We need a brushless AC servo motor for the feed axes of grinders and lathes, with a holding brake and with speed and rotor-position feedback. It has to give 17.5 Nm at standstill continuously, 60 Nm peak and 3,000 rpm. With the power off, the brake must hold 12 Nm on a vertical axis. Some builders drive through a belt: a 5 kg pulley and 2 kN of pull at the middle of the shaft end. The bearings should last 20,000 hours at an average of 1,000 rpm.

The machines fix the front: a 130 j6 pilot 3.5 mm high, four 14 mm holes on a 215 mm circle, four M10 on 165 mm, and a plain 32 k6 shaft end 60 mm long with an M10 centre thread. Keep the body inside 215 mm square, 435 mm behind the flange face, and 275 mm high with the power plug on. The power cable must leave to the rear. Stay under 42 kg, with places for M8 eyebolts. It lives in coolant spray and grinding dust, in still air from 0 to 40 °C, so IP65 with the plugs on and no upkeep between overhauls.

The drive exists already. It has a 300 V link, gives 32 A continuously and 110 A for 0.4 s, has 24 V for the brake, and expects three electrical cycles a turn. It reads a three-phase speed voltage of 3 V per 1,000 rpm and three switched commutation signals on a 15 V supply. The cables end in an MS size 22 plug and a 12-pin M23 plug. We'll make 3,000 a year. We're a motor works and do our own winding; our oven stops at 180 °C, and our boring bars don't cut true deeper than about 150 mm.

The designer's answer:

**What the shaft and the air gap must carry**

1. **Bearing loads.** The belt and pulley put 2,050 N on the shaft 30 mm before the flange face. The bearings' middles lie 22 and 286 mm behind it. The front one carries 2,050 × 316 / 264 = 2,450 N, or 2.5 kN with its share of the rotor; the rear one carries about 0.45 kN. A 6208 in front, rated at about 30.7 kN, gives (30.7 / 2.5)³ = 1,850 million turns, or 31,000 hours at 1,000 rpm. The spring's 260 N brings the rear load to about 0.56 × 450 + 2 × 260 = 770 N, so a 6206, rated at about 19.5 kN, lasts far longer.

2. **Shaft.** C45 steel, 32 mm at the end and 40 mm in the front bearing. The step at the flange face sees 2,050 × 30 = 61.5 Nm of bending, which is 19 MPa, and 9 MPa of shear at 60 Nm. Tripled for the sharp corner, they combine to 74 MPa, against a fatigue strength of about 200 MPa: met.

3. **Ferrite magnets.** The stator has a 106 mm bore and a 150 mm stack. Continuous torque asks for 17.5 / (2π × 0.053² × 0.15) = 6.6 kPa of shear at the bore, near the top of the 3.5 to 7 kPa usual in enclosed ferrite motors. Rare-earth magnets would shorten the stack, but the motor ends 393 mm behind the face with 435 allowed, and ferrite carries no eddy currents. Its weakness is demagnetising in the cold. I estimate 315 kA/m against the magnets at 110 A, with this grade's knee at 350 at 0 °C. That needs a test.

4. **Winding to suit the drive.** Three cycles a turn mean six poles. There are 36 slots, skewed by one slot pitch, with 12 turns of 5.3 mm² in each. I estimate 0.66 Nm/A cold and 0.555 with hot magnets. Then 17.5 Nm takes 31.5 A, 60 Nm takes 108 A if the iron stays linear, and full speed generates 0.66 × 314 = 207 V.

**Getting heat out without a fan**

5. **Finned profile.** A fan would draw in grinding dust and need cleaning, so the housing's wall sheds the heat. It is an extruded 6063-T6 profile, 192 mm across, with fins along its length. A die-cast tube 260 mm long would need 4.5 mm of draft a side at 1°. Open channels at the corners let M12 cap screws reach the 215 mm circle.

6. **Stator grip.** The stack is 0.25 mm larger than its seat and goes into a housing heated to 180 °C. At 110 °C, where the housing's thermal switch opens, aluminium has outgrown steel by 170 × 11.7e-6 × 90 = 0.18 mm, so 0.07 mm is left. Over an 11 mm wall that is about 3.7 MPa, which at a friction of 0.1 holds 0.1 × 3.7 × π × 170 × 150 × 0.085 = 2,500 Nm, so there is no dowel. Even the smallest stack in an H7 seat would keep 0.01 mm and hold about 350 Nm, so the seat's drawing must ask for H7. The seat runs 195 mm deep, beyond our boring bars. It is roughed from both ends, then ground in one holding with both registers.

**Keeping the brake's gap while everything warms**

7. **Rear bearing located.** The bought 14 Nm permanent-magnet brake works across a 0.3 mm gap. Locating the front bearing instead would let the gap shift by 252 × 11.7e-6 × 70 = 0.21 mm over a 70 K rise. So the 6206 is clamped in the rear shield with the brake beside it, and the 6208 floats against a wave spring of 260 N. The price is that the shaft end draws back by about 0.2 mm when warm; the builders have yet to say whether their drives allow it.

8. **Front seat.** It is plain aluminium and opens by about 0.07 mm more than the bearing over the same rise. An O-ring in it keeps the bearing's outer ring from creeping.

**A rotor that stays whole**

9. **Core.** Its flux is steady, so it needs no laminations. Three sintered rings come out of the press with the ribs that place the magnets. A solid core would need those ribs milled.

10. **Bandage.** Each 85 g magnet pulls outward with 0.085 × 0.0473 × 314² = 400 N at full speed. Six in a row put about 11 MPa into 0.7 mm of glass tape, which bears several hundred once cured. Two shrunk rings trap its edges. The running gap is 0.8 mm a side.

**Signals that agree with the poles**

11. **Feedback.** An 18-slot tachogenerator and three Hall switches 40° apart belong behind the rear bearing; the switches aren't in the model yet. Flats in both ring magnets and on the shaft tie them to the rotor's key, and a pin fixes the angle of the tachogenerator's stack. One carrier holds stack and board, and turns 10° either way in its slots to trim them together.

**Power out to the rear, coolant kept out**

12. **Elbow.** A socket pointing straight up would leave about 62 mm under the height limit for the plug and the bend of a thick cable. A die-cast elbow turns it rearward at 247 mm overall height.

13. **Seals.** O-rings with about 17% squeeze seal both shields and the cover. Another lies under the elbow's foot, and flat gaskets lie under both sockets. The shaft's lip seal runs on grease at π × 0.04 × 50 = 6.3 m/s beside a warm bearing. I estimate 120 °C at the lip, so it is FKM.

14. **Leads.** Phases and earth use 4 mm² leads. The brake's leads are drawn taut past its armature, and their slack lies in the elbow. The earth screw and the elbow's foot bear on unpainted metal.

**How the pieces are made**

- Flange, rear shield, cover and elbow: A380 die castings, which 3,000 a year justifies. They need draft, even walls, and about 0.5 mm of stock where a tool follows.
- Stator and tachogenerator sheets: 0.5 mm electrical steel from progressive dies.
- Shaft: turned, seal track hardened, seats ground.
- Retainer, hubs, carrier, end plates and bandage rings: turned from bar or tube.
- Bought: bearings, brake, magnets, seals, sockets, thermal switches and fasteners.

**Order of assembly**

1. Bond and wind the stator, then shrink it into the housing from the front.
2. Bolt the core rings between their end plates, shrink them onto the shaft, and add magnets, bandage and rings.
3. Press on the front bearing. Slide on the rear shield with the brake, pick the shim, then fit the rear bearing, lock nut and retainer. A feeler still reaches the brake's gap.
4. Plug in the brake and pass the rotor in from the rear. Its bandage rings clear the bore by 0.6 mm a side.
5. Fit the front flange and shaft seal, then feedback, elbow, sockets and cover.

For service, four screws free the cover and open up the whole feedback unit. The rotor leaves rearward with its shield, once the elbow is off and the brake leads' lacing is cut. That frees enough slack to draw the shield out and unplug the brake.

**Check against the brief**

- 17.5 Nm continuous: not met by the sum below, and the weakest point. The current fits by only 0.5 A. I estimate 350 W of loss. The housing has about 1.02 × 0.26 = 0.27 m², and at 10 W/m²K it alone would need a 130 K rise. Shield, cover and the machine's own flange must take a share, or the 110 °C switch will trip. Air at 40 °C allows only 70 K, which takes 350 / (10 × 70) = 0.5 m², so the profile needs deeper and more fins within the 215 mm square. They add weight. Facing each other, they radiate little, and grinding dust settles between them, so they shed less than the 10 W/m²K counted here. The shield, cover and machine's flange must make up the difference, which has to be tested in still air with dirty fins.
- 60 Nm peak: not shown; 108 A of 110 leaves nothing for saturation. That must be worked out and the stack lengthened to suit, then tested.
- 3,000 rpm: to be tested; 207 V of 300 before the winding's own drop.
- Brake: not yet safe. It is rated 14 Nm against 12 and released by the drive's 24 V; its hold when hot is to be tested. Vertical axes are commonly tested at 1.3 times their load, so we must buy a brake rated for 1.3 × 12 = 15.6 Nm when hot, which may cost length, weight and coil current.
- Bearing life: met on fatigue, 31,000 hours; the grease's life in a hot motor is to be tested.
- Size: met as modelled, 192 mm square, 393 mm behind the face, 247 mm high with a plug nut of about 41 mm. Fins out to 215 mm square would make it at most 247 + 23 = 270 mm high, against 275. The stronger brake and the longer stack have 42 mm of length to share. All are to be checked once they are drawn.
- Mass: met as modelled, 38 kg. The larger fins, the stronger brake and the longer stack must share the 4 kg that are left. Two seats take M8 eyebolts.
- Pilot 130 j6 × 3.5 mm, four 14 mm holes on 215 mm, four M10 on 165 mm, plain 32 k6 × 60 mm shaft end with M10 thread, rearward power cable and three electrical cycles a turn from six poles: met.
- Plugs: the size 22 and 12-pin M23 shells match; the buyer must still confirm the pin layouts.
- IP65: to be tested. The sockets have no caps, so it holds only with the plugs on.
- No upkeep: not shown. The shaft seal's wear in grinding dust is to be tested; if plain type A fails, it needs a dust lip (type AS).
- 0 to 40 °C: to be tested at the cold end for the magnets and at the hot end for torque.
- Speed voltage and commutation signals: to be tested after trimming.

**Still to go into the model**

The model that follows has none of these yet, and all hold up its release:

- the stronger brake, because an axis could drop;
- the larger finned surface, because the motor would trip at its rated torque;
- the longer stack, because the peak has no current to spare;
- the Hall switches, because the drive needs their signals.

design.py (build123d, millimetres) builds the pieces and their assembly, and ends with product, the parts list, where each made piece names the folder of its shop programs. Its other words: bodies: what moves as one, the first standing still; joins: how the copies of a body hold; joints: a tree, each at 0 in the pose drawn; cables: drawn only; order: each copy with the way it comes from, and how far; show: about six seconds of the product at work; in_place: wound, tied or threaded where it sits; yearly: how many are made in a year; spec: the ratings, loads, sizes and flows of such a product; drives: what moves each axis; tools: tool points with their payload; tolerances: datums, sizes and fits that matter, by piece. Part 1 of 2:

FILE: design.py
"""Round pieces have their axis along z, which points to the rear; y is up. A station is a distance behind the flange face.
Sections are lists of (radius, z) or (radius, z, corner radius)."""

from functools import cache
from math import cos, radians, sin, tan

from build123d import *


# ---- Shop sizes
STOCK = 0.5  # on machined faces of the die castings
LEAD = 0.5  # lead-in chamfer
PITCH = {2.5: 0.45, 3: 0.5, 4: 0.7, 5: 0.8, 6: 1, 8: 1.25, 10: 1.5}
TAP_DRILL = {2.5: 2.05, 3: 2.5, 4: 3.3, 5: 4.2, 6: 5, 8: 6.8, 10: 8.5}
CLEAR = {2.5: 2.9, 3: 3.4, 4: 4.5, 5: 5.5, 6: 6.6, 8: 9}
DRILL_POINT = 140
UP, DOWN = (Align.CENTER, Align.CENTER, Align.MIN), (Align.CENTER, Align.CENTER, Align.MAX)
CORD, GROOVE_DEPTH, GROOVE_WIDTH = 2, 1.65, 2.5  # O-rings, greased and stretched 2% onto their spigots
SEAL_LEAD, SEAL_LEAD_L = 0.7, 2  # a 19 degree lead-in that opens wider than the O-ring
GASKET, GASKET_GAP = 1, 0.8  # free and squeezed

# ---- Frame
FRAME = 192
HALF = FRAME / 2  # also the axis's height over the floor
FLANGE_T, HOUSING_L, NECK_L = 17, 260, 65
SHIELD_AT = FLANGE_T + HOUSING_L
COVER_AT = SHIELD_AT + NECK_L
TIE_X, TIE_Y = 58, 78  # the M8 screws of both shields
TIES = [(sx * TIE_X, sy * TIE_Y) for sx, sy in ((1, 1), (-1, 1), (-1, -1), (1, -1))]
TIE_THREAD = (8, 22, 26)  # size, thread depth, drill depth
REGISTER_R, REGISTER_L = 89, 10.5
SPIGOT_R, SPIGOT_L, SPIGOT_GROOVE = REGISTER_R - 0.05, 10, 3  # H7/f8


def polar(radius, angle):
    return radius * cos(radians(angle)), radius * sin(radians(angle))


def circle_of(radius, count, start=0):
    return [polar(radius, start + k * 360 / count) for k in range(count)]


# ---- Stator
STATOR_R, BORE_R, STACK_AT, STACK_L = 85, 53, 62, 150
SHRINK = 0.25  # on the diameter: the stack goes into a housing at 180 C, and 0.07 is left at the 110 C of its switch
SHEET, SLOTS, POLES = 0.5, 36, 6
SHEETS = round(STACK_L / SHEET)
SKEW = 360 / SLOTS
SLOT_HALF = [(BORE_R - 1, 1.5), (54.2, 1.5), (55.2, 2.8), (77, 4.7, 3.5)]
COIL_HALF = [(55.6, 2.3), (73, 3.8), (76.3, 2)]
END_TURN_IN, END_TURN_OUT, END_TURN_L = 55.5, 79, 30
STACK_END = STACK_AT + STACK_L
# The notch guides the sheets on the skewing mandrel; the shrink fixture's key lines it up with the housing's way.
NOTCH_HALF = [(STATOR_R - 1.5, 1.5, 0.5), (STATOR_R + 1, 1.5)]

# ---- Housing
PANEL, FIN_T, FIN_PITCH, FIN_FIRST = 36.5, 3, 9, 43
FIN_DEPTHS = (7, 8, 8)
CHANNEL, CHANNEL_R = 64.5, 15
RAW_BORE_R = 84
WAY_ANGLE, WAY_W, WAY_R = 105, 8, 88.3  # takes a thermal switch, and clocks the stator
LIFT_X, LIFT_SEAT_D, LIFT_SEAT = 83, 20, CHANNEL - 0.3  # the 36 eye turns clear of the channel's wall
LIFTS = [(-LIFT_X, 74), (LIFT_X, 162)]  # x, station; for DIN 580 M8 eyebolts
LIFT_THREAD = (8, 14, 18)
PLATE_X, PLATE_AT, PLATE_L, PLATE_W, PLATE_T, PLATE_R = 5, 67, 74, 37, 0.5, 1.5
RIVET_SPAN, RIVET_D, RIVET_L, RIVET_HOLE, RIVET_CLEAR = 69, 2, 5, 6, 2.2
SHOULDER_Z = STACK_END - FLANGE_T
# No boring bar reaches the stator's shoulder, so the seat is roughed from both ends and ground through with both registers
HOUSING_FRONT = [(REGISTER_R + SEAL_LEAD, 0), (REGISTER_R, SEAL_LEAD_L), (REGISTER_R, REGISTER_L), (STATOR_R + SEAL_LEAD, REGISTER_L),
                 (STATOR_R, REGISTER_L + SEAL_LEAD_L), (STATOR_R, SHOULDER_Z)]
HOUSING_REAR = [(r, HOUSING_L - z) for r, z in HOUSING_FRONT[:3]]

PILOT_R, PILOT_H, CORNER_R = 65, 3.5, 122
B5_R, B5_D, B5_CORE_D = 107.5, 14, 13.4
B14_R, B14_THREAD = 82.5, (10, 14, 19)
POCKET_IN, POCKET_OUT, POCKET_DEPTH, WEB = 66.4, 84.5, 11, 6
B14_WEB = [(60, 1.5), (90, 14.8)]  # half of the wedge that carries each B14 hole
TIE_POCKET, TIE_SEAT = [(66.5, 89, 2), (27, 89, 2.5), (66.5, 62.5, 8.5)], 10
DISH = 4.5
SEAL_R, SEAL_AT, SEAL_W, LIP_R = 26, 1, 7, 24
SPRING_AT, SPRING_L = 10, 3
FRONT_BEARING = (40, 80, 18)  # 6208
FRONT_BEARING_AT = SPRING_AT + SPRING_L
FRONT_BOSS_AT = FRONT_BEARING_AT + FRONT_BEARING[2] + 1
CREEP_GROOVE_AT = FRONT_BEARING_AT + (FRONT_BEARING[2] - GROOVE_WIDTH) / 2  # its O-ring keeps the floating ring from creeping in a hot seat
DISH_HOLE_R, DISH_HOLE_D = 49, 5
JAW_PAD_HALF, JAW_PAD_DEPTH = [(38.5, 9, 8.9), (60.3, 9, 1)], 0.5  # three pads in the dish, with a flat in the pilot's wall
DISH_HOLE_L, DISH_BOSS_AT = 7, 15.5  # blind
FRONT_SEAT_R = FRONT_BEARING[1] / 2
SPIGOT_END = FLANGE_T + SPIGOT_L
FLANGE_PARTING, FLANGE_PIN_PARTING, MOAT_FLOOR = FLANGE_T + STOCK, 9, 15
RIM_CORE_R, RIM_CORE_TO, RIM_CORE_HALF, CORE_FLOOR = 90.1, 93.8, 28, 7.5  # cores from the back, under the housing's end
WEDGE_CORES = [(69.5, 5.6), (93.5, 4.4)]  # radius and diameter of those beside each B14 hole
CORNER_CORE, CORNER_CORE_D = (72.5, 89), 4.4  # a blind hole from the back on each side of a B5 hole
FLANGE_SECTION = [
    (LIP_R - 0.6, FLANGE_PIN_PARTING), (LIP_R - 0.4, SEAL_AT + SEAL_W - STOCK), (SEAL_R - 0.8, SEAL_AT + SEAL_W - STOCK, 0.8),
    (SEAL_R - 0.4, SEAL_AT - STOCK), (30.2, SEAL_AT - STOCK), (33, DISH + 0.3, 1.5), (40, DISH + 0.3), (40.5, DISH), (57, DISH, 1.5),
    (61.2, -PILOT_H - STOCK), (PILOT_R + 0.4, -PILOT_H - STOCK), (PILOT_R + 0.6, -STOCK), (SPIGOT_R + 0.8, -STOCK),
    (SPIGOT_R + 0.8, FLANGE_PARTING), (SPIGOT_R + 0.4, SPIGOT_END + STOCK), (84, SPIGOT_END + STOCK), (83.3, MOAT_FLOOR, 1.5),
    (63.2, MOAT_FLOOR, 1.5), (62.8, 8.5, 1.5), (45.6, 8.5, 1.5), (44.8, FRONT_BOSS_AT + STOCK), (FRONT_SEAT_R - 0.3, FRONT_BOSS_AT + STOCK),
    (FRONT_SEAT_R - 0.9, SPRING_AT + STOCK, 0.8), (LIP_R - 0.4, SPRING_AT + STOCK)]
# Turned faces, in the order that the tool meets them
FLANGE_BACK = [(72, SPIGOT_END), (SPIGOT_R - 1, SPIGOT_END), (SPIGOT_R, SPIGOT_END - 1), (SPIGOT_R, FLANGE_T), (CORNER_R + 2, FLANGE_T)]
FLANGE_BORE = [(47, FRONT_BOSS_AT), (FRONT_SEAT_R + LEAD, FRONT_BOSS_AT), (FRONT_SEAT_R, FRONT_BOSS_AT - LEAD), (FRONT_SEAT_R, SPRING_AT),
               (LIP_R, SPRING_AT), (LIP_R, SEAL_AT + SEAL_W - 1)]
FLANGE_FACE = [(60, -PILOT_H), (PILOT_R - LEAD, -PILOT_H), (PILOT_R, LEAD - PILOT_H), (PILOT_R, 0), (CORNER_R + 2, 0)]
FLANGE_SEAL = [(32, SEAL_AT), (SEAL_R + LEAD, SEAL_AT), (SEAL_R, SEAL_AT + LEAD), (SEAL_R, SEAL_AT + SEAL_W), (LIP_R - 1, SEAL_AT + SEAL_W)]

# ---- Rear shield; z = 0 on the housing's end
SHIELD_T, RIM_T, LUG_R, LUG_T, HUB_R, HUB_L, NECK_R = 4, 5.5, 8.5, 9, 66, 23, 64.6
RIBS, RIB_T, RIB_OUT = 24, 3.6, 91
REAR_BEARING, REAR_BEARING_Z, SHOULDER_R = (30, 62, 16), 1, 27.5  # 6206
REAR_SEAT_R = REAR_BEARING[1] / 2
RETAINER_NOSE, RETAINER_NIP = 2, 0.3  # the retainer stands off the boss, so its screws clamp the outer ring
BOSS_Z, RETAINER_SCREW_R, RETAINER_THREAD = REAR_BEARING_Z + REAR_BEARING[2] + RETAINER_NOSE - RETAINER_NIP, 37, (5, 12, 15)
BRAKE_Z, BRAKE_SCREW_R, BRAKE_PAD_R = -3, 49, 6  # the brake stands on the bearing's boss and on four pads
COVER_SPIGOT_L, POST_RELIEF = 6, 0.3  # the cover seats on the neck's end alone, and its pillars stand clear of the posts
NECK_BORE_R, NECK_BORE_L = 61, COVER_SPIGOT_L + POST_RELIEF
COVER_SCREW_R, COVER_THREAD = 51.5, (5, 14, 17)
POST_Z = NECK_L - NECK_BORE_L
PAD_ANGLES, PAD_Z, PAD_W, PAD_R, PAD_HOLE_D = (67.5, 112.5), 46, 28, 64.6, 19  # the first pad carries the socket
NECK_RELIEF_R = 64.1
POST_CORE_R, POST_CORE_L = 55, 38
SIGNAL_FLANGE, SIGNAL_SCREWS = 26, 20
SIGNAL_THREAD, PAD_RIB_R, PAD_RIB_W, PAD_HOLE_L = (2.5, 5.4, 6.2), 58.8, 6.8, 10
SHIELD_PIN_PARTING = -1
SHIELD_SECTION = [
    (SHOULDER_R - 0.6, SHIELD_PIN_PARTING), (SHOULDER_R - 0.4, BRAKE_Z - STOCK), (32.5, BRAKE_Z - STOCK, 1), (34, -STOCK, 1), (82.6, -STOCK, 1.5),
    (83, -SPIGOT_L - STOCK), (SPIGOT_R + 0.4, -SPIGOT_L - STOCK), (SPIGOT_R + 0.7, -STOCK), (HALF, -STOCK), (HALF - 0.2, RIM_T, 2.5),
    (RIB_OUT - 0.6, RIM_T, 1), (RIB_OUT - 1.8, SHIELD_T), (HUB_R + 0.3, SHIELD_T, 1.5), (HUB_R, HUB_L - 0.4, 0.5), (HUB_R - 0.8, HUB_L), (NECK_R, HUB_L), (NECK_R - 0.6, NECK_L + STOCK), (NECK_BORE_R - 0.4, NECK_L + STOCK),
    (59.7, SHIELD_T, 1.5), (35.6, SHIELD_T, 1.5), (35.1, BOSS_Z + STOCK), (REAR_SEAT_R - 0.3, BOSS_Z + STOCK),
    (REAR_SEAT_R - 0.8, REAR_BEARING_Z + STOCK, 0.8), (SHOULDER_R - 0.4, REAR_BEARING_Z + STOCK)]
SHIELD_FRONT = [(81, -SPIGOT_L), (SPIGOT_R - 1, -SPIGOT_L), (SPIGOT_R, 1 - SPIGOT_L), (SPIGOT_R, 0), (108, 0)]
SHIELD_BRAKE = [(BRAKE_SCREW_R + BRAKE_PAD_R + 2, BRAKE_Z), (SHOULDER_R + LEAD, BRAKE_Z), (SHOULDER_R - 1, BRAKE_Z + LEAD + 1)]
SHIELD_NECK = [(NECK_R + 1, NECK_L), (NECK_BORE_R + SEAL_LEAD, NECK_L), (NECK_BORE_R, NECK_L - SEAL_LEAD_L), (NECK_BORE_R, POST_Z), (44, POST_Z)]
SHIELD_BORE = [(44, BOSS_Z), (REAR_SEAT_R + LEAD, BOSS_Z), (REAR_SEAT_R, BOSS_Z - LEAD), (REAR_SEAT_R, REAR_BEARING_Z),
               (SHOULDER_R, REAR_BEARING_Z), (SHOULDER_R, BRAKE_Z - 1)]

# ---- Feedback cover; z = 0 on the neck's end
COVER_H, CAP_H, COVER_WALL = 41.5, 51, 3.5
COVER_SPIGOT_R, COVER_GROOVE = NECK_BORE_R - 0.08, 2.2
PRY_ANGLES, PRY_R, PRY_W, PRY_H = (240, 300), 61.7, 9, 1.6  # two notches underneath take a screwdriver
COVER_FOOT = -COVER_SPIGOT_L - STOCK
COVER_SECTION = [
    (57.5, COVER_FOOT), (COVER_SPIGOT_R + 0.4, COVER_FOOT), (COVER_SPIGOT_R + 0.6, -STOCK), (63.8, -STOCK), (63.7, 4, 1), (62.2, 7.5, 1.5),
    (60.9, 38), (60.3, 38), (60.2, COVER_H, 2), (44.6, COVER_H, 1.5), (43.8, CAP_H, 3), (0, CAP_H), (0, CAP_H - COVER_WALL),
    (40.6, CAP_H - COVER_WALL, 1.5), (41.2, COVER_H - COVER_WALL, 2), (56.5, COVER_H - COVER_WALL, 1.5)]
COVER_SEAT = [(44, -COVER_SPIGOT_L), (COVER_SPIGOT_R - LEAD, -COVER_SPIGOT_L), (COVER_SPIGOT_R, LEAD - COVER_SPIGOT_L), (COVER_SPIGOT_R, 0), (65, 0)]

# ---- Power elbow; origin under the middle of its foot, z up, y to the rear
ELBOW_AT, ELBOW_SQUARE, ELBOW_SCREWS = 253, 41, 31.75  # flanges to MIL-DTL-5015, shell size 22
FOOT_T, COLUMN, COLUMN_H, FLUTE_R = 5, 33, 52.5, 5
MOUTH_Z, MOUTH_FROM, MOUTH_Y, ELBOW_BORE_D = 34, 19, 28, 26
BARREL_D, BARREL_L = 32.2, 7  # takes the 31.75 x 7.5 rear barrel of a size 22 shell
FOOT_CORD, FOOT_GROOVE = 1.5, (14.5, 16.5, 1.15)  # radii and depth: the foot bears metal to metal, which earths the elbow
ELBOW_DRAFT = 1
ELBOW_THREAD = (3, 5.7, 6.5)  # in the housing and in the elbow's mouth
LEAD_HOLE_D, LEAD_HOLE_AT, SLEEVE_L = 15, ELBOW_AT + 4.5, 12.5
EARTH_AT, EARTH_THREAD = ELBOW_AT - 8, (4, 7.2, 8.5)
EARTH_SEAT_D, EARTH_SEAT = 9, HALF - 0.3  # a spot face that stays bare
SOCKET_T = 2.5
POWER_PINS, CONTROL_PINS = circle_of(6.5, 4, 45), [(0, 0), *circle_of(10, 4)]  # size 8: phases and earth; size 16: brake, thermal loop and a spare
POWER_PIN_D, CONTROL_PIN_D = 3.6, 1.6
SIGNAL_PINS = [*circle_of(2.4, 3), *circle_of(6, 9, 20)]

# ---- Brake. It sits beside the locating bearing, so heat leaves its gap alone; a feeler reaches the gap until the rotor goes in.
BRAKE_AT, BRAKE_HUB_L = SHIELD_AT + BRAKE_Z, 34  # its flange's station, and how far the hub reaches forward of it
BRAKE_R, BRAKE_FLANGE_R, BRAKE_FLANGE_T, BRAKE_L, BRAKE_GAP = 43, 55, 8, 23, 0.3
BRAKE_BORE_R, BRAKE_HUB_R, BRAKE_SPIGOT = 23.5, 22, 2.5
SHIM = 1  # between hub and bearing, picked in steps of 0.1 by a depth gauge before the bearing goes on
BRAKE_SOCKET_ANGLE, BRAKE_SOCKET_AT, BRAKE_SOCKET = 45, BRAKE_AT - 15, (7, 10, 10)  # across, along the axis, high

END_D, END_L, CENTRE_THREAD, CENTRE_D = 32, 60, (10, 22, 28), 14
END_GRIP = 0.01  # the middle of k6
END_R = (END_D + END_GRIP) / 2
PLATE_THICK = 5  # rotor end plates
COLLAR_R, COLLAR_AT, PACK_AT, PACK_END = 26, FRONT_BEARING_AT + FRONT_BEARING[2], STACK_AT - PLATE_THICK, STACK_END + PLATE_THICK
REAR_BEARING_AT = SHIELD_AT + REAR_BEARING_Z
HUB_AT, JOURNAL_AT, NUT_AT = BRAKE_AT - BRAKE_HUB_L, REAR_BEARING_AT - SHIM - 0.5, REAR_BEARING_AT + REAR_BEARING[2]
TACHO_HUB_AT, POSITION_HUB_AT, STUB_AT, SHAFT_END = 304, 340, 355, 385
BRAKE_SEAT_R, CORE_SEAT_R, TACHO_SEAT_R, POSITION_SEAT_R = 16, 22.5, 10, 8
NUT_D, NUT_PITCH, NUT_R, NUT_L = 30, 1.5, 22.5, 9  # the lock nut clamps bearing, shim and brake hub against their shoulder
UNDERCUT_R, UNDERCUT_AT, UNDERCUT_W = 13.85, NUT_AT - 1.5, 3  # DIN 76, for the nut's thread
THREAD_AT = UNDERCUT_AT + UNDERCUT_W
SLIP = 0.02  # off a seat's radius
BEARING_GRIP, CORE_GRIP, KEY_GRIP = 0.014, 0.036, 0.03  # interference: journals k6, the shrunk core, keyways P9
FRONT_JOURNAL_R, REAR_JOURNAL_R = ((bearing[0] + BEARING_GRIP) / 2 for bearing in (FRONT_BEARING, REAR_BEARING))
CORE_FIT_R = CORE_SEAT_R + CORE_GRIP / 2
STEPS = [(END_R, -END_L), (FRONT_JOURNAL_R, 0), (COLLAR_R, COLLAR_AT), (CORE_FIT_R, PACK_AT), (21.5, PACK_END + 3),
         (BRAKE_SEAT_R - SLIP, HUB_AT), (REAR_JOURNAL_R, JOURNAL_AT), (NUT_D / 2, UNDERCUT_AT + UNDERCUT_W / 2), (TACHO_SEAT_R - SLIP, TACHO_HUB_AT),
         (POSITION_SEAT_R - SLIP, POSITION_HUB_AT), (6, STUB_AT)]  # radius, from station
BRAKE_KEY = (10, 8, 28, (HUB_AT + JOURNAL_AT) / 2, BRAKE_SEAT_R - 5)  # DIN 6885: w, h, l, middle, floor
CORE_KEY = (14, 9, 140, STACK_AT + STACK_L / 2, CORE_SEAT_R - 5.5)
TACHO_SCREW_AT, POSITION_SCREW_AT, FLAT_DEPTH, FLAT_L = 329, 350.5, 0.6, 6
SET_SCREW_D, SET_SCREW_L = 3, 4
ROTOR_ANGLE = PAD_ANGLES[0] - 90  # the tacho hub's set screw faces the feedback socket's hole

# ---- Rotor
CORE_R, MAGNET_R, MAGNET_ARC, MAGNET_ROWS = 43, 51.5, 50, 3
CORE_L = STACK_L / MAGNET_ROWS  # the flux in the core is steady, so it needs no laminations: one sintered ring for each row of magnets
MAGNET_END_GAP = 0.5
MAGNET_L = CORE_L - 2 * MAGNET_END_GAP
POLE_RIB_W, POLE_RIB_R = 7.2, 44.5  # ribs between the magnets put a north pole over the key
ROD_R, RODS, ROD_START, ROD_L = 34, 3, 30, 175
TIE_NUT_H, TIE_NUT_HEX = 5.1, 3.8  # ISO 7042 M5
KEYWAY_TO, KEYWAY_CORNER = CORE_SEAT_R + 3.8, 0.4
RIM_R, RIM_IN, RIM_L, TAPE = 50.3, 47, 13, 0.7
PLATE_BORE_R = CORE_SEAT_R + 0.05
END_PLATE_OUT = [(RIM_IN - 1, RIM_L), (RIM_R - LEAD, RIM_L), (RIM_R, RIM_L - LEAD), (RIM_R, 4), (MAGNET_R, 1.5), (MAGNET_R, 0)]
END_PLATE_IN = [(RIM_IN, RIM_L), (RIM_IN - 1, PLATE_THICK), (PLATE_BORE_R + LEAD, PLATE_THICK), (PLATE_BORE_R, PLATE_THICK - LEAD), (PLATE_BORE_R, 0)]
RING_R, RING_L, RING_LIP = 52.4, 10, 1.5
RING_GRIP = 0.09
RING_BORE_R = RIM_R + TAPE - RING_GRIP / 2
RING_IN = [(RING_BORE_R + 0.3, RING_L), (RING_BORE_R, RING_L - 0.8), (RING_BORE_R, RING_LIP), (RIM_IN, RING_LIP), (RIM_IN, 0)]

# ---- Feedback. Flats and a pin tie both magnets and the tacho's stack to the poles; the carrier's slots trim the unit as one.
RETAINER_AT, RETAINER_R, RETAINER_T = NUT_AT + RETAINER_NOSE, 44, 6
CARRIER_AT, CARRIER_R, CARRIER_L, CARRIER_FLANGE, CARRIER_BORE_R = RETAINER_AT + RETAINER_T, 34.5, 34, 4, 27
CARRIER_SCREW_R, CARRIER_SWING, COUNTERSINK_D = 39.5, 20, 11.2
RETAINER_TOP = [(23, RETAINER_T + 2), (CARRIER_BORE_R - LEAD, RETAINER_T + 2), (CARRIER_BORE_R - 0.02, RETAINER_T + 2 - LEAD),
                (CARRIER_BORE_R - 0.02, RETAINER_T), (RETAINER_R - LEAD, RETAINER_T), (RETAINER_R, RETAINER_T - LEAD), (RETAINER_R, 0)]
RETAINER_UNDER = [(SHOULDER_R - 1, -RETAINER_NOSE), (REAR_SEAT_R - LEAD, -RETAINER_NOSE), (REAR_SEAT_R - 0.02, LEAD - RETAINER_NOSE),
                  (REAR_SEAT_R - 0.02, 0), (RETAINER_R + 1, 0)]
RETAINER_IN = [(SHOULDER_R, -RETAINER_NOSE), (SHOULDER_R, 0), (24, 0), (24, RETAINER_T + 2)]
TACHO_R, TACHO_BORE_R, TACHO_AT, TACHO_L, TACHO_SLOTS, TACHO_TURN_L = 29, 18, 314, 10, 18, 7
TACHO_SHEETS = round(TACHO_L / SHEET)
TACHO_PIN_D, TACHO_PIN_L, TACHO_PIN_HOLE_D, TACHO_PIN_R, TACHO_PIN_AT = 2, 6, 1.98, TACHO_R - 1, TACHO_AT + TACHO_L / 2
TACHO_NOTCH_HALF = [(TACHO_PIN_R - 0.4, TACHO_PIN_D / 2 + 0.05, 0.3), (TACHO_R + 1, TACHO_PIN_D / 2 + 0.05)]
MAGNET_FLAT, GLUE_GAP = 1, 0.03  # each ring is magnetised with a south pole on the flat in its bore, opposite the key
TACHO_SLOT_HALF = [(TACHO_BORE_R - 1, 0.7), (18.8, 0.7), (19.5, 2), (25.5, 3, 2)]
TACHO_COIL_HALF = [(19.9, 1.7), (23.6, 2.3), (25, 1.2)]
CARRIER_OUT = [(CARRIER_R - LEAD, CARRIER_L), (CARRIER_R, CARRIER_L - LEAD), (CARRIER_R, CARRIER_FLANGE), (RETAINER_R, CARRIER_FLANGE), (RETAINER_R, 0)]
CARRIER_IN = [(TACHO_R + 0.35, CARRIER_L), (TACHO_R + 0.05, CARRIER_L - 0.5), (TACHO_R + 0.05, TACHO_AT - CARRIER_AT),
              (CARRIER_BORE_R, TACHO_AT - CARRIER_AT), (CARRIER_BORE_R, 0)]
TACHO_HUB_L, TACHO_MAGNET_IN, TACHO_MAGNET_R, TACHO_MAGNET_AT, TACHO_MAGNET_L = 29, 14, 17.4, TACHO_AT - 1, TACHO_L + 2
TACHO_HUB_OUT = [(TACHO_MAGNET_IN - LEAD, TACHO_HUB_L), (TACHO_MAGNET_IN - GLUE_GAP, TACHO_HUB_L - LEAD), (TACHO_MAGNET_IN - GLUE_GAP, TACHO_MAGNET_AT - TACHO_HUB_AT),
                 (16.5, TACHO_MAGNET_AT - TACHO_HUB_AT), (16.5, 0)]
POSITION_IN, POSITION_R, POSITION_T, POSITION_HUB_L, POSITION_BOSS_R = 16, 22, 4, 15, 13
POSITION_HUB_FRONT = [(POSITION_IN - LEAD, 0), (POSITION_IN - GLUE_GAP, LEAD), (POSITION_IN - GLUE_GAP, POSITION_T), (POSITION_R, POSITION_T), (POSITION_R, POSITION_T + 2.5)]
POSITION_HUB_REAR = [(POSITION_BOSS_R - LEAD, POSITION_HUB_L), (POSITION_BOSS_R, POSITION_HUB_L - LEAD), (POSITION_BOSS_R, POSITION_T + 2.5), (POSITION_R + 1, POSITION_T + 2.5)]
BOARD_AT, BOARD_R, BOARD_IN, BOARD_T = CARRIER_AT + CARRIER_L, 36, 14, 1.6
BOARD_SCREW_R, BOARD_SCREW_START, BOARD_HOLE_D, BOARD_THREAD = 31.75, 30, 2.7, (2.5, 5.5, 7)
TACHO_LEAD_R, TACHO_LEAD_ANGLE = 24.5, 245  # where the leads leave the end turns
BOARD_LEAD_HOLE, BOARD_LEAD_D = polar(27, TACHO_LEAD_ANGLE), 4  # it holds them off the position magnet's rim
HEADER_R, SIGNAL_HEADER, TACHO_HEADER, HEADER_H = 26, (10, 90), (4, 195), 6  # ways, angle
HALL_R, HALL_ANGLES = (POSITION_IN + POSITION_R) / 2, [290 + k * 240 / POLES for k in range(3)]


# ---- Sketches and features that several pieces share
def outline(corners, plane=Plane.XY):
    """A face through corners; a third number rounds that corner."""
    with BuildSketch(plane) as face:
        with BuildLine():
            FilletPolyline(*[c[:2] for c in corners], radius=[c[2] if len(c) > 2 else 0 for c in corners], close=True)
        make_face()
    return face.sketch


def section(corners):
    return outline(corners, Plane.XZ)


def both_sides(half):
    """An outline that is symmetric about x, from its upper half."""
    return [(x, -y, *r) for x, y, *r in half] + half[::-1]


def turned_off(path, z):
    """The section that a lathe tool clears between its path and the plane z."""
    return section([*path, (path[-1][0], z), (path[0][0], z)])


def bored_out(path, z):
    """The section that a boring bar clears, from the plane z down to the axis."""
    return section([*path, (0, path[-1][1]), (0, z), (path[0][0], z)])


def ring(inner, outer, z0, z1):
    return section([(inner, z0), (outer, z0), (outer, z1), (inner, z1)])


def point_of(d):
    return d / 2 / tan(radians(DRILL_POINT / 2))


@cache
def tapped(size, thread, drill):
    """A blind tapped hole from z = 0 down."""
    core = TAP_DRILL[size]
    with BuildPart() as hole:
        revolve(section([(0, 1), (size / 2, 1), (size / 2, -thread), (core / 2, -thread), (core / 2, -drill), (0, -drill - point_of(core))]), Axis.Z)
    return hole.part


def facing(origin, way):
    return Plane(origin=origin, z_dir=way).location


def pad_plane(angle, radius):
    return Plane(origin=(*polar(radius, angle), PAD_Z), x_dir=(0, 0, 1), z_dir=(*polar(1, angle), 0))


def square_of(span):
    return [(sx * span / 2, sy * span / 2) for sx, sy in ((1, 1), (-1, 1), (-1, -1), (1, -1))]


# ---- Housing
def housing_outline():
    """Flat panels, three fins at each edge, and a channel behind each mounting hole."""
    eighth, edge = [], PANEL
    for k, depth in enumerate(FIN_DEPTHS):
        fin = FIN_FIRST + k * FIN_PITCH
        eighth += [(edge, HALF, 1), (edge + 0.4, HALF - depth, 2), (fin - 0.4, HALF - depth, 2), (fin, HALF, 1)]
        edge = fin + FIN_T
    eighth.append((CHANNEL, HALF, 1.5))
    quarter = [*eighth, (CHANNEL, CHANNEL, CHANNEL_R), *[(y, x, r) for x, y, r in reversed(eighth)]]
    half = quarter + [(x, -y, r) for x, y, r in reversed(quarter)]
    return half + [(-x, y, r) for x, y, r in reversed(half)]


def housing_profile():
    with BuildSketch() as profile:
        add(outline(housing_outline()))
        Circle(RAW_BORE_R, mode=Mode.SUBTRACT)
        with Locations(Rot(Z=WAY_ANGLE)):
            add(outline(both_sides([(RAW_BORE_R - 2, WAY_W / 2), (WAY_R, WAY_W / 2, 0.8)])), mode=Mode.SUBTRACT)
    return profile.sketch


def make_housing():
    with BuildPart() as housing:
        extrude(housing_profile(), HOUSING_L)
        # registers for both shields, and the stator's seat with its shoulder
        revolve(bored_out(HOUSING_FRONT, -1), Axis.Z, mode=Mode.SUBTRACT)
        revolve(bored_out(HOUSING_REAR, HOUSING_L + 1), Axis.Z, mode=Mode.SUBTRACT)
        with Locations(*[facing((x, y, z), (0, 0, way)) for x, y in TIES for z, way in ((0, -1), (HOUSING_L, 1))]):
            add(tapped(*TIE_THREAD), mode=Mode.SUBTRACT)

        def top(x, station, y=HALF):
            return facing((x, y, station - FLANGE_T), (0, 1, 0))

        with Locations(*[top(x, station, LIFT_SEAT) for x, station in LIFTS]):
            Cylinder(LIFT_SEAT_D / 2, 5, align=UP, mode=Mode.SUBTRACT)
            add(tapped(*LIFT_THREAD), mode=Mode.SUBTRACT)
        with Locations(top(0, LEAD_HOLE_AT)):
            Hole(LEAD_HOLE_D / 2, HALF - RAW_BORE_R + 2)
        with Locations(*[top(x, ELBOW_AT + z) for x, z in square_of(ELBOW_SCREWS)]):
            add(tapped(*ELBOW_THREAD), mode=Mode.SUBTRACT)
        with Locations(top(0, EARTH_AT, EARTH_SEAT)):
            Cylinder(EARTH_SEAT_D / 2, 1, align=UP, mode=Mode.SUBTRACT)
            add(tapped(*EARTH_THREAD), mode=Mode.SUBTRACT)
        with Locations(*[top(PLATE_X, PLATE_AT + side * RIVET_SPAN / 2) for side in (-1, 1)]):
            Hole(RIVET_D / 2, RIVET_HOLE)
    return housing.part


# ---- Front flange
def flange_cores():
    """They thin the rim and the wedges, where the metal would freeze last."""
    with BuildPart() as cores:
        with BuildSketch(Plane.XY.offset(FLANGE_PARTING)) as slots:
            Rectangle(2 * RIM_CORE_TO, 2 * RIM_CORE_HALF)
            Rectangle(2 * RIM_CORE_HALF, 2 * RIM_CORE_TO)
            Circle(RIM_CORE_R, mode=Mode.SUBTRACT)
            fillet(slots.vertices(), 2)
        extrude(amount=CORE_FLOOR - FLANGE_PARTING, taper=1.5)
        for radius, d in WEDGE_CORES:
            with Locations((0, 0, CORE_FLOOR)):
                with PolarLocations(radius, 4, 45):
                    Cone(d / 2 - 0.6, d / 2, FLANGE_PARTING - CORE_FLOOR, align=UP)
        with PolarLocations(0, 4):
            with Locations((*CORNER_CORE, CORE_FLOOR), (*CORNER_CORE[::-1], CORE_FLOOR)):
                Cone(CORNER_CORE_D / 2 - 0.6, CORNER_CORE_D / 2, FLANGE_PARTING - CORE_FLOOR, align=UP)
    return cores.part


@cache
def flange_casting():
    with BuildPart() as casting:
        with BuildSketch(Plane.XY.offset(FLANGE_PARTING)) as plate:
            Rectangle(FRAME, FRAME)
            Circle(CORNER_R, mode=Mode.INTERSECT)
            fillet(plate.vertices(), 6)
        extrude(amount=-FLANGE_PARTING - STOCK, taper=1)
        Cylinder(SPIGOT_R - 2, 4 * FLANGE_T, mode=Mode.SUBTRACT)
        revolve(section(FLANGE_SECTION), Axis.Z)
        # ribs, and the bosses behind the dish's holes and the B14 holes
        with BuildSketch(Plane.XY.offset(FLANGE_PIN_PARTING - 1)):
            with PolarLocations(64.5, 8, 22.5):
                Rectangle(42, 4.2)
        extrude(amount=SPIGOT_END - 3 - FLANGE_PIN_PARTING, taper=2)
        with Locations((0, 0, FLANGE_PIN_PARTING - 1)):
            with PolarLocations(DISH_HOLE_R, 4):
                Cone(5.2, 4.8, DISH_BOSS_AT - FLANGE_PIN_PARTING + 1, align=UP)
        with Locations((0, 0, MOAT_FLOOR - 1)):
            with PolarLocations(B14_R - 1.5, 4, 45):
                Cone(7.4, 6.9, SPIGOT_END + STOCK - MOAT_FLOOR + 1, align=UP)
        add(flange_cores(), mode=Mode.SUBTRACT)
        # eight pockets round the pilot, and two beside each mounting hole
        with BuildSketch(Plane.XY.offset(-STOCK)) as pockets:
            Circle(POCKET_OUT)
            Circle(POCKET_IN, mode=Mode.SUBTRACT)
            Rectangle(FRAME, WEB, mode=Mode.SUBTRACT)
            Rectangle(WEB, FRAME, mode=Mode.SUBTRACT)
            with PolarLocations(0, 4, 45):
                add(outline(both_sides(B14_WEB)), mode=Mode.SUBTRACT)
            fillet(pockets.vertices(), 2)
        hollows = extrude(amount=POCKET_DEPTH + STOCK, taper=3, mode=Mode.PRIVATE).solids()
        with BuildSketch(Plane.XY.offset(-STOCK)):
            with PolarLocations(0, 4):
                add(outline(TIE_POCKET))
                add(outline([(y, x, r) for x, y, r in reversed(TIE_POCKET)]))
        hollows += extrude(amount=TIE_SEAT + STOCK, taper=2, mode=Mode.PRIVATE).solids()
        add([hollow.fillet(0.8, hollow.faces().sort_by(Axis.Z)[-1].edges()) for hollow in hollows], mode=Mode.SUBTRACT)
        # cored leads of the holes; the side pockets' stay blind
        with Locations((0, 0, -STOCK)):
            with PolarLocations(B5_R, 4, 45):
                Cone(B5_CORE_D / 2, B5_CORE_D / 2 - 0.35, FLANGE_PARTING + STOCK, align=UP, mode=Mode.SUBTRACT)
            with PolarLocations(B14_R, 4, 45):
                Cone(4.1, 3.5, 18, align=UP, mode=Mode.SUBTRACT)
        with Locations(*[(*place, TIE_SEAT) for x, y in TIES for place in ((x, y), (y, x))]):
            Cone(3.9, 3.4, 4, align=UP, mode=Mode.SUBTRACT)
        # three pads in the dish, and the ejectors' marks
        with BuildSketch(Plane.XY.offset(-PILOT_H - STOCK)):
            with PolarLocations(0, 3, 30):
                add(outline(both_sides(JAW_PAD_HALF)))
        extrude(amount=PILOT_H + STOCK + DISH + JAW_PAD_DEPTH, taper=4, mode=Mode.SUBTRACT)
        with Locations((0, 0, DISH + 0.3)):
            with PolarLocations(44.5, 4, 45):
                Cone(3.6, 3.4, 0.5, align=DOWN, mode=Mode.SUBTRACT)
    return casting.part


def make_front_flange():
    with BuildPart() as flange:
        add(flange_casting())
        revolve(turned_off(FLANGE_BACK, FRONT_BOSS_AT), Axis.Z, mode=Mode.SUBTRACT)
        revolve(ring(REGISTER_R - GROOVE_DEPTH, HALF, FLANGE_T + SPIGOT_GROOVE, FLANGE_T + SPIGOT_GROOVE + GROOVE_WIDTH), Axis.Z, mode=Mode.SUBTRACT)
        revolve(bored_out(FLANGE_BORE, FRONT_BOSS_AT + 2), Axis.Z, mode=Mode.SUBTRACT)
        revolve(ring(LIP_R, FRONT_SEAT_R + GROOVE_DEPTH, CREEP_GROOVE_AT, CREEP_GROOVE_AT + GROOVE_WIDTH), Axis.Z, mode=Mode.SUBTRACT)
        revolve(turned_off(FLANGE_FACE, -PILOT_H - 2), Axis.Z, mode=Mode.SUBTRACT)
        revolve(bored_out(FLANGE_SEAL, -2), Axis.Z, mode=Mode.SUBTRACT)
        with PolarLocations(B5_R, 4, 45):
            Hole(B5_D / 2, FRAME)
        with Locations(*[(x, y, FLANGE_T) for x, y in TIES]):
            Hole(CLEAR[8] / 2, FLANGE_T - TIE_SEAT + 1)
        with Locations(*[facing((x, y, 0), (0, 0, -1)) for x, y in circle_of(B14_R, 4, 45)]):
            add(tapped(*B14_THREAD), mode=Mode.SUBTRACT)
        with Locations(*[facing((x, y, DISH), (0, 0, -1)) for x, y in circle_of(DISH_HOLE_R, 4)]):
            Hole(DISH_HOLE_D / 2, DISH_HOLE_L)
    return flange.part


# ---- Rear shield
@cache
def shield_casting():
    with BuildPart() as ribs:
        with BuildSketch(Plane.XY.offset(SHIELD_T - 1)):
            with PolarLocations((HUB_R + RIB_OUT) / 2, RIBS):
                Rectangle(RIB_OUT - HUB_R + 6, RIB_T)
        extrude(amount=HUB_L, taper=1.5)
        revolve(section([(HUB_R - 3, 1), (RIB_OUT + 1, 1), (RIB_OUT + 1, RIM_T - 0.4), (HUB_R - 0.5, HUB_L - 0.5), (HUB_R - 3, HUB_L - 0.5)]), Axis.Z, mode=Mode.INTERSECT)
    with BuildPart() as pads:
        for angle, stock in zip(PAD_ANGLES, (0.9, 0.5)):
            with BuildSketch(Plane.XY.offset(HUB_L - 2).rotated((0, 0, angle))):
                add(outline(both_sides([(NECK_BORE_R, PAD_W / 2 + 0.4), (PAD_R + stock, PAD_W / 2 + 0.4)])))
            extrude(amount=PAD_Z + PAD_W / 2 - HUB_L + 2, taper=0.8)
        Cone(HUB_R + 0.2, HUB_R - 0.6, NECK_L, align=UP, mode=Mode.INTERSECT)
    with BuildPart() as casting:
        revolve(section(SHIELD_SECTION), Axis.Z)
        add(ribs.part)
        with Locations(*[(x, y, -STOCK) for x, y in TIES]):
            Cone(LUG_R, LUG_R - 0.4, LUG_T + STOCK, align=UP)
        fillet(casting.edges().filter_by_position(Axis.Z, LUG_T - 0.01, LUG_T + 0.01).filter_by(lambda edge: edge.center().length > RIB_OUT - 5), 1)
        with Locations(*[(x, y, -STOCK) for x, y in TIES]):
            Cone(CLEAR[8] / 2 - 0.1, CLEAR[8] / 2 + 0.3, LUG_T + STOCK, align=UP, mode=Mode.SUBTRACT)
        # lobes for the retainer's screws and posts for the cover's, cored from the front
        with Locations((0, 0, SHIELD_T - 1)):
            with PolarLocations(RETAINER_SCREW_R, 4):
                Cone(5.9, 5.3, BOSS_Z + STOCK - SHIELD_T + 1, align=UP)
        with BuildSketch(Plane.XY.offset(SHIELD_T - 1)):
            with PolarLocations(0, 4, 45):
                add(outline(both_sides([(COVER_SCREW_R - 6.2, 6, 5.9), (NECK_BORE_R + 1.6, 6)])))
        extrude(amount=POST_Z + STOCK - SHIELD_T + 1, taper=1)
        with BuildSketch(Plane.XY.offset(-STOCK)):
            with PolarLocations(POST_CORE_R, 4, 45):
                SlotOverall(13, 7.4)
        extrude(amount=POST_CORE_L + STOCK, taper=1.5, mode=Mode.SUBTRACT)
        with Locations(*[(x, y, POST_Z + STOCK) for radius in (COVER_SCREW_R, COVER_SCREW_R + 6.2) for x, y in circle_of(radius, 4, 45)],
                       *[(x, y, BOSS_Z + STOCK) for x, y in circle_of(RETAINER_SCREW_R, 4)]):
            Cone(1.5, 1.9, 15, align=DOWN, mode=Mode.SUBTRACT)
        # pads and cored holes for the brake's screws
        with Locations((0, 0, BRAKE_Z - STOCK)):
            with PolarLocations(BRAKE_SCREW_R, 4):
                Cone(BRAKE_PAD_R, BRAKE_PAD_R + 0.4, 1 - BRAKE_Z, align=UP)
                Cone(CLEAR[6] / 2 - 0.1, CLEAR[6] / 2 + 0.3, SHIELD_T - BRAKE_Z + STOCK, align=UP, mode=Mode.SUBTRACT)
        # two round ribs behind the socket's pad keep its screw holes blind
        with Locations(Pos(Z=SHIELD_T - 1) * Rot(Z=PAD_ANGLES[0])):
            with Locations(*[(PAD_RIB_R, side * SIGNAL_SCREWS / 2) for side in (-1, 1)]):
                Cone(PAD_RIB_W / 2, PAD_RIB_W / 2 - 0.8, POST_Z + STOCK - SHIELD_T + 1, align=UP)
        # two pads for the feedback socket, drawn down to the hub; one stays blank
        add(pads.part)
    return casting.part


def make_rear_shield():
    with BuildPart() as shield:
        add(shield_casting())
        revolve(turned_off(SHIELD_FRONT, -SPIGOT_L - 2), Axis.Z, mode=Mode.SUBTRACT)
        revolve(ring(REGISTER_R - GROOVE_DEPTH, HALF, -SPIGOT_GROOVE - GROOVE_WIDTH, -SPIGOT_GROOVE), Axis.Z, mode=Mode.SUBTRACT)
        revolve(bored_out(SHIELD_BRAKE, BRAKE_Z - 2), Axis.Z, mode=Mode.SUBTRACT)
        revolve(bored_out(SHIELD_NECK, NECK_L + 2), Axis.Z, mode=Mode.SUBTRACT)
        revolve(bored_out(SHIELD_BORE, BOSS_Z + 2), Axis.Z, mode=Mode.SUBTRACT)
        revolve(ring(NECK_RELIEF_R, HUB_R + 2, HUB_L, PAD_Z - PAD_W / 2), Axis.Z, mode=Mode.SUBTRACT)
        with Locations(*[(x, y, BOSS_Z) for x, y in circle_of(RETAINER_SCREW_R, 4)]):
            add(tapped(*RETAINER_THREAD), mode=Mode.SUBTRACT)
        with Locations(*[(x, y, POST_Z) for x, y in circle_of(COVER_SCREW_R, 4, 45)]):
            add(tapped(*COVER_THREAD), mode=Mode.SUBTRACT)
        with Locations(pad_plane(PAD_ANGLES[0], PAD_R)):
            Box(PAD_W + 2, PAD_W + 2, 2, align=UP, mode=Mode.SUBTRACT)
            Hole(PAD_HOLE_D / 2, PAD_HOLE_L)
            with Locations(*square_of(SIGNAL_SCREWS)):
                add(tapped(*SIGNAL_THREAD), mode=Mode.SUBTRACT)
    return shield.part


# ---- Feedback cover
def pry_notches():
    with BuildPart() as notches:
        with BuildSketch(Plane.XY.offset(-STOCK)):
            with Locations(*[Rot(Z=angle) for angle in PRY_ANGLES]):
                add(outline(both_sides([(PRY_R, PRY_W / 2, 1), (NECK_R + 2, PRY_W / 2)])))
        extrude(amount=PRY_H + STOCK, dir=(0, 0, 1))
    return notches.part


@cache
def cover_casting():
    with BuildPart() as casting:
        revolve(section(COVER_SECTION), Axis.Z)
        # pillars round the long screws
        with BuildSketch(Plane.XY.offset(COVER_H - COVER_WALL + 1)):
            with PolarLocations(0, 4, 45):
                add(outline(both_sides([(COVER_SCREW_R - 6.2, 6.2, 6.1), (59, 6.2)])))
        extrude(amount=COVER_FOOT - COVER_H + COVER_WALL - 1, taper=1)
        with Locations((0, 0, COVER_FOOT)):
            with PolarLocations(COVER_SCREW_R, 4, 45):
                Cone(CLEAR[5] / 2 + 0.8, CLEAR[5] / 2, COVER_H - COVER_FOOT, align=UP, mode=Mode.SUBTRACT)
        add(pry_notches(), mode=Mode.SUBTRACT)
    return casting.part


def make_feedback_cover():
    with BuildPart() as cover:
        add(cover_casting())
        revolve(turned_off(COVER_SEAT, COVER_FOOT - 1), Axis.Z, mode=Mode.SUBTRACT)
        revolve(ring(NECK_BORE_R - GROOVE_DEPTH, HALF, -COVER_GROOVE - GROOVE_WIDTH, -COVER_GROOVE), Axis.Z, mode=Mode.SUBTRACT)
    return cover.part


# ---- Power elbow: the die parts on its middle plane, two slides core the bores, and the level one forms the gasket's face
MOUTH = Plane(origin=(0, MOUTH_Y, MOUTH_Z), x_dir=(-1, 0, 0), z_dir=(0, 1, 0))


def mouth_face(plane):
    """The level bore: round below, and square above, where the corners would be heavy."""
    half = ELBOW_BORE_D / 2 + 0.5
    return outline([(-half, -half, half - 0.5), (half, -half, half - 0.5), (half, half + 1, 5), (-half, half + 1, 5)], plane)


def elbow_cores():
    """What the level and the upright slide leave hollow."""
    with BuildPart() as level:
        extrude(mouth_face(MOUTH.offset(1)), -MOUTH_Y - 1, taper=1.5)
        with Locations(MOUTH.offset(1)):
            Cone(BARREL_D / 2, BARREL_D / 2 + 0.3, BARREL_L + 1, align=DOWN)
    with BuildPart() as upright:
        with Locations((0, 0, -1)):
            Cone(ELBOW_BORE_D / 2, ELBOW_BORE_D / 2 - 1.2, COLUMN_H - 2.5, align=UP)
    return level.part, upright.part

@cache
def elbow_body():
    side, flange, screw = COLUMN / 2, ELBOW_SQUARE / 2, ELBOW_SCREWS / 2
    inner = screw - FLUTE_R - 0.5
    with BuildPart() as flutes:
        extrude(outline([(inner, -inner, FLUTE_R), (flange + 4, -inner - 0.4), (flange + 4, -flange - 4), (inner, -flange - 4)]), COLUMN_H + 2)
        extrude(outline([(inner, inner, FLUTE_R), (inner, flange + 4), (flange + 4, flange + 4), (flange + 4, inner + 0.4)]), MOUTH_Z)
        with Locations(MOUTH):
            Cylinder(side - 0.4, MOUTH_Y, align=DOWN, mode=Mode.SUBTRACT)
    with BuildPart() as casting:
        extrude(outline([(-side, 1), (side, 1), (side, MOUTH_Z - side, 1), (MOUTH_FROM + 2, MOUTH_Z - side), (MOUTH_FROM + 2, COLUMN_H), (-side, COLUMN_H, 2)], Plane.YZ), side, dir=(1, 0, 0), taper=ELBOW_DRAFT)
        fillet(casting.faces().sort_by(Axis.X)[-1].edges().filter_by(lambda edge: edge.center().Z > MOUTH_Z and edge.center().Y < side), 1.5)
        add(flutes.part, mode=Mode.SUBTRACT)
        with BuildSketch(Plane.YZ):
            with Locations((0, (FOOT_T + 0.3 - STOCK) / 2)):
                Rectangle(ELBOW_SQUARE, FOOT_T + 0.3 + STOCK)
            with Locations(((MOUTH_FROM + MOUTH_Y) / 2 + STOCK, MOUTH_Z)):
                Rectangle(MOUTH_Y + 2 * STOCK - MOUTH_FROM, ELBOW_SQUARE)
        extrude(amount=flange, taper=0.7)
        rims = casting.faces().filter_by(Axis.X).group_by(Axis.X)[-1].edges()
        fillet(rims.filter_by(lambda edge: edge.length < 10), 4)
        split(bisect_by=MOUTH.offset(STOCK), keep=Keep.BOTTOM)
        mirror(about=Plane.YZ)
    return casting.part


def make_power_elbow():
    with BuildPart() as elbow:
        add(elbow_body())
        add(elbow_cores(), mode=Mode.SUBTRACT)
        Box(2 * ELBOW_SQUARE, 2 * ELBOW_SQUARE, 2, align=DOWN, mode=Mode.SUBTRACT)
        revolve(ring(*FOOT_GROOVE[:2], -1, FOOT_GROOVE[2]), Axis.Z, mode=Mode.SUBTRACT)
        with Locations(*square_of(ELBOW_SCREWS)):
            Hole(CLEAR[3] / 2, FOOT_T + 1)
        with Locations(MOUTH):
            Box(ELBOW_SQUARE + 2, ELBOW_SQUARE + 2, 2, align=UP, mode=Mode.SUBTRACT)
            with Locations(*square_of(ELBOW_SCREWS)):
                add(tapped(*ELBOW_THREAD), mode=Mode.SUBTRACT)
    return elbow.part


def gasket_face(square, screws, hole, bore):
    with BuildSketch() as face:
        RectangleRounded(square, square, (square - screws) / 2 - 0.5)
        Circle(bore / 2, mode=Mode.SUBTRACT)
        with Locations(*square_of(screws)):
            Circle(hole / 2, mode=Mode.SUBTRACT)
    return face.sketch


POWER_GASKET = (ELBOW_SQUARE, ELBOW_SCREWS, 3.2, BARREL_D)
SIGNAL_GASKET = (SIGNAL_FLANGE + 2, SIGNAL_SCREWS, 3, PAD_HOLE_D)


def make_power_gasket():
    with BuildPart() as gasket:
        extrude(gasket_face(*POWER_GASKET), GASKET)
    return gasket.part


def make_signal_gasket():
    with BuildPart() as gasket:
        extrude(gasket_face(*SIGNAL_GASKET), GASKET)
    return gasket.part


def make_rating_plate():
    with BuildPart() as plate:
        with BuildSketch():
            RectangleRounded(PLATE_W, PLATE_L, PLATE_R)
            with GridLocations(0, RIVET_SPAN, 1, 2):
                Circle(RIVET_CLEAR / 2, mode=Mode.SUBTRACT)
        extrude(amount=PLATE_T)
    return plate.part


# ---- Stator
def lamination_face(outer, bore, slots, slot_half, notch_half, notch_angle):
    with BuildSketch() as face:
        Circle(outer)
        Circle(bore, mode=Mode.SUBTRACT)
        with PolarLocations(0, slots):
            add(outline(both_sides(slot_half)), mode=Mode.SUBTRACT)
        with Locations(Rot(Z=notch_angle)):
            add(outline(both_sides(notch_half)), mode=Mode.SUBTRACT)
    return face.sketch


STATOR_SHEET = (STATOR_R + SHRINK / 2, BORE_R, SLOTS, SLOT_HALF, NOTCH_HALF, WAY_ANGLE)
TACHO_SHEET = (TACHO_R, TACHO_BORE_R, TACHO_SLOTS, TACHO_SLOT_HALF, TACHO_NOTCH_HALF, 90)


def make_stator_lamination():
    with BuildPart() as sheet:
        extrude(lamination_face(*STATOR_SHEET), SHEET)
    return sheet.part


def make_stator_winding():
    """Three phases in star, each six coils of 12 turns of 5.3 mm2: a bundle in each lined slot, 40% copper, and the laced end turns.

    0.66 Nm/A cold and 0.555 with the magnets at 100 C, so 17.5 Nm takes 31.5 A and 350 W when hot; 207 V at 3000 rpm.
    """
    with BuildPart() as bundle:
        loft([outline(both_sides(COIL_HALF)), outline(both_sides(COIL_HALF), Plane.XY.offset(STACK_L).rotated((0, 0, SKEW)))], ruled=True)
    with BuildPart() as winding:
        for z, way in ((0, -1), (STACK_L, 1)):
            revolve(section([(END_TURN_IN, z), (END_TURN_OUT - 3, z), (END_TURN_OUT, z + way * 8, 8), (END_TURN_OUT, z + way * END_TURN_L, 6),
                             (END_TURN_IN + 1.5, z + way * END_TURN_L, 6)]), Axis.Z)
        with PolarLocations(0, SLOTS):
            add(bundle.part)
    return winding.part


def make_thermal_switch():
    with BuildPart() as switch:
        Box(14, 6, 3, align=UP)
        fillet(switch.faces().sort_by(Axis.Z)[-1].edges(), 1)
    return switch.part


# ---- Shaft, and the rotor on it
def shaft_outline():
    """From the output end to the rear stub; every step's outer edge has a lead-in."""
    path = [(END_R - 1, -END_L), (END_R, 1 - END_L)]
    for (before, _), (radius, z) in zip(STEPS, STEPS[1:]):
        lead = 1 if before == NUT_D / 2 else LEAD if abs(radius - before) > 1.5 else 0.3
        if radius == NUT_D / 2:  # the journal runs out in the undercut
            path += [(before, z - 1), (radius, z + 1)]
        elif radius > before:
            path += [(before, z), (radius - lead, z), (radius, z + lead)]
        else:
            path += [(before, z - lead), (before - lead, z), (radius, z)]
    return path + [(STEPS[-1][0], SHAFT_END - LEAD), (STEPS[-1][0] - LEAD, SHAFT_END)]


FLATS = [(TACHO_SEAT_R - FLAT_DEPTH, TACHO_SCREW_AT), (POSITION_SEAT_R - FLAT_DEPTH, POSITION_SCREW_AT)]


def make_shaft():
    with BuildPart() as shaft:
        revolve(section([(0, -END_L), *shaft_outline(), (0, SHAFT_END)]), Axis.Z)
        revolve(ring(UNDERCUT_R, CORE_R, UNDERCUT_AT, THREAD_AT), Axis.Z, mode=Mode.SUBTRACT)
        with Locations(facing((0, 0, -END_L), (0, 0, -1))):
            add(tapped(*CENTRE_THREAD), mode=Mode.SUBTRACT)
            Cone(0, CENTRE_D / 2, CENTRE_D / 2 / tan(radians(30)), align=DOWN, mode=Mode.SUBTRACT)
        for width, height, length, middle, floor in (BRAKE_KEY, CORE_KEY):
            with BuildSketch(Plane(origin=(0, floor, middle), x_dir=(0, 0, 1), z_dir=(0, 1, 0))):
                SlotOverall(length, width - KEY_GRIP)
            extrude(amount=height, mode=Mode.SUBTRACT)
        for height, z in FLATS:
            with Locations((0, height + 1, z)):
                Box(2 * TACHO_SEAT_R, 2, FLAT_L, mode=Mode.SUBTRACT)
    return shaft.part


def core_holes(*corner):
    half = (CORE_KEY[0] + 0.05) / 2
    with BuildSketch() as holes:
        add(outline([(-half, 0), (half, 0), (half, KEYWAY_TO, *corner), (-half, KEYWAY_TO, *corner)]))
        with PolarLocations(ROD_R, RODS, ROD_START):
            Circle(CLEAR[5] / 2)
    return holes.sketch


def core_outline():
    with BuildSketch() as face:
        Circle(CORE_R)
        with PolarLocations(0, POLES, ROD_START + 180 / POLES):
            add(outline(both_sides([(CORE_R - 1, POLE_RIB_W / 2), (POLE_RIB_R, POLE_RIB_W / 2, 0.6)])))
    return face.sketch


def make_rotor_core():
    with BuildPart() as core:
        extrude(core_outline(), CORE_L)
        Hole(CORE_SEAT_R, CORE_L + 1)
        extrude(core_holes(KEYWAY_CORNER), CORE_L, mode=Mode.SUBTRACT)
    return core.part


def make_rotor_end_plate():
    with BuildPart() as plate:
        revolve(section([*END_PLATE_OUT[1:], *END_PLATE_IN[::-1]]), Axis.Z)
        extrude(core_holes(), RIM_L, mode=Mode.SUBTRACT)
    return plate.part


def make_magnet():
    with BuildPart() as magnet:
        revolve(outline([(CORE_R + 0.05, 0), (MAGNET_R, 0), (MAGNET_R, MAGNET_L), (CORE_R + 0.05, MAGNET_L)], Plane.XZ.rotated((0, 0, -MAGNET_ARC / 2))), Axis.Z, MAGNET_ARC)
    return magnet.part


def make_bandage():
    end = [(RIM_R, RIM_L - 2), *END_PLATE_OUT[3:5]]
    under = [(r, -z) for r, z in end] + [(r, STACK_L + z) for r, z in reversed(end)]
    with BuildPart() as bandage:
        revolve(section(under + [(r + TAPE, z) for r, z in reversed(under)]), Axis.Z)
    return bandage.part


def make_bandage_ring():
    with BuildPart() as band:
        revolve(section([(RING_R, 0), (RING_R, RING_L), *RING_IN]), Axis.Z)
    return band.part


# ---- Feedback unit
def make_bearing_retainer():
    with BuildPart() as retainer:
        revolve(section([*RETAINER_TOP[1:], *RETAINER_UNDER[-2:0:-1], *RETAINER_IN]), Axis.Z)
        with Locations((0, 0, RETAINER_T)):
            with PolarLocations(RETAINER_SCREW_R, 4):
                CounterSinkHole(CLEAR[5] / 2, COUNTERSINK_D / 2 + 0.1, counter_sink_angle=90)
            with PolarLocations(CARRIER_SCREW_R, 4, 45):
                Hole(4 / 2)
    return retainer.part


def make_tacho_carrier():
    with BuildPart() as carrier:
        revolve(section([*CARRIER_OUT, (CARRIER_BORE_R + 0.3, 0), (CARRIER_BORE_R, 0.3), *CARRIER_IN[-2::-1]]), Axis.Z)
        # slots, in which the unit turns to be phased with the winding
        with BuildSketch():
            for k in range(4):
                SlotArc(Edge.make_circle(CARRIER_SCREW_R, start_angle=45 + 90 * k - CARRIER_SWING / 2, end_angle=45 + 90 * k + CARRIER_SWING / 2), CLEAR[4])
        extrude(amount=CARRIER_FLANGE, mode=Mode.SUBTRACT)
        with Locations(*[(x, y, CARRIER_L) for x, y in circle_of(BOARD_SCREW_R, 3, BOARD_SCREW_START)]):
            add(tapped(*BOARD_THREAD), mode=Mode.SUBTRACT)
        with Locations(facing((0, 0, TACHO_PIN_AT - CARRIER_AT), (0, 1, 0))):
            Cylinder(TACHO_PIN_HOLE_D / 2, RETAINER_R, align=UP, mode=Mode.SUBTRACT)
    return carrier.part


def make_tacho_lamination():
    with BuildPart() as sheet:
        extrude(lamination_face(*TACHO_SHEET), SHEET)
    return sheet.part


def make_tacho_winding():
    with BuildPart() as winding:
        for z, way in ((0, -1), (TACHO_L, 1)):
            revolve(section([(19.3, z), (26, z), (26, z + way * TACHO_TURN_L, 2.5), (19.3, z + way * TACHO_TURN_L, 2.5)]), Axis.Z)
        with BuildSketch():
            with PolarLocations(0, TACHO_SLOTS):
                add(outline(both_sides(TACHO_COIL_HALF)))
        extrude(amount=TACHO_L)
    return winding.part


def hub_bore(radius, length):
    return [(radius + 0.3, 0), (radius, 0.3), (radius, length - 0.3), (radius + 0.3, length)]


def magnet_flat(seat_r, z0, z1):
    """What the mill takes off a hub for the flat in its ring magnet."""
    with BuildPart() as flat:
        with Locations((0, MAGNET_FLAT + GLUE_GAP - seat_r, z0)):
            Box(2 * seat_r, 2 * MAGNET_FLAT, z1 - z0, align=(Align.CENTER, Align.MAX, Align.MIN))
    return flat.part
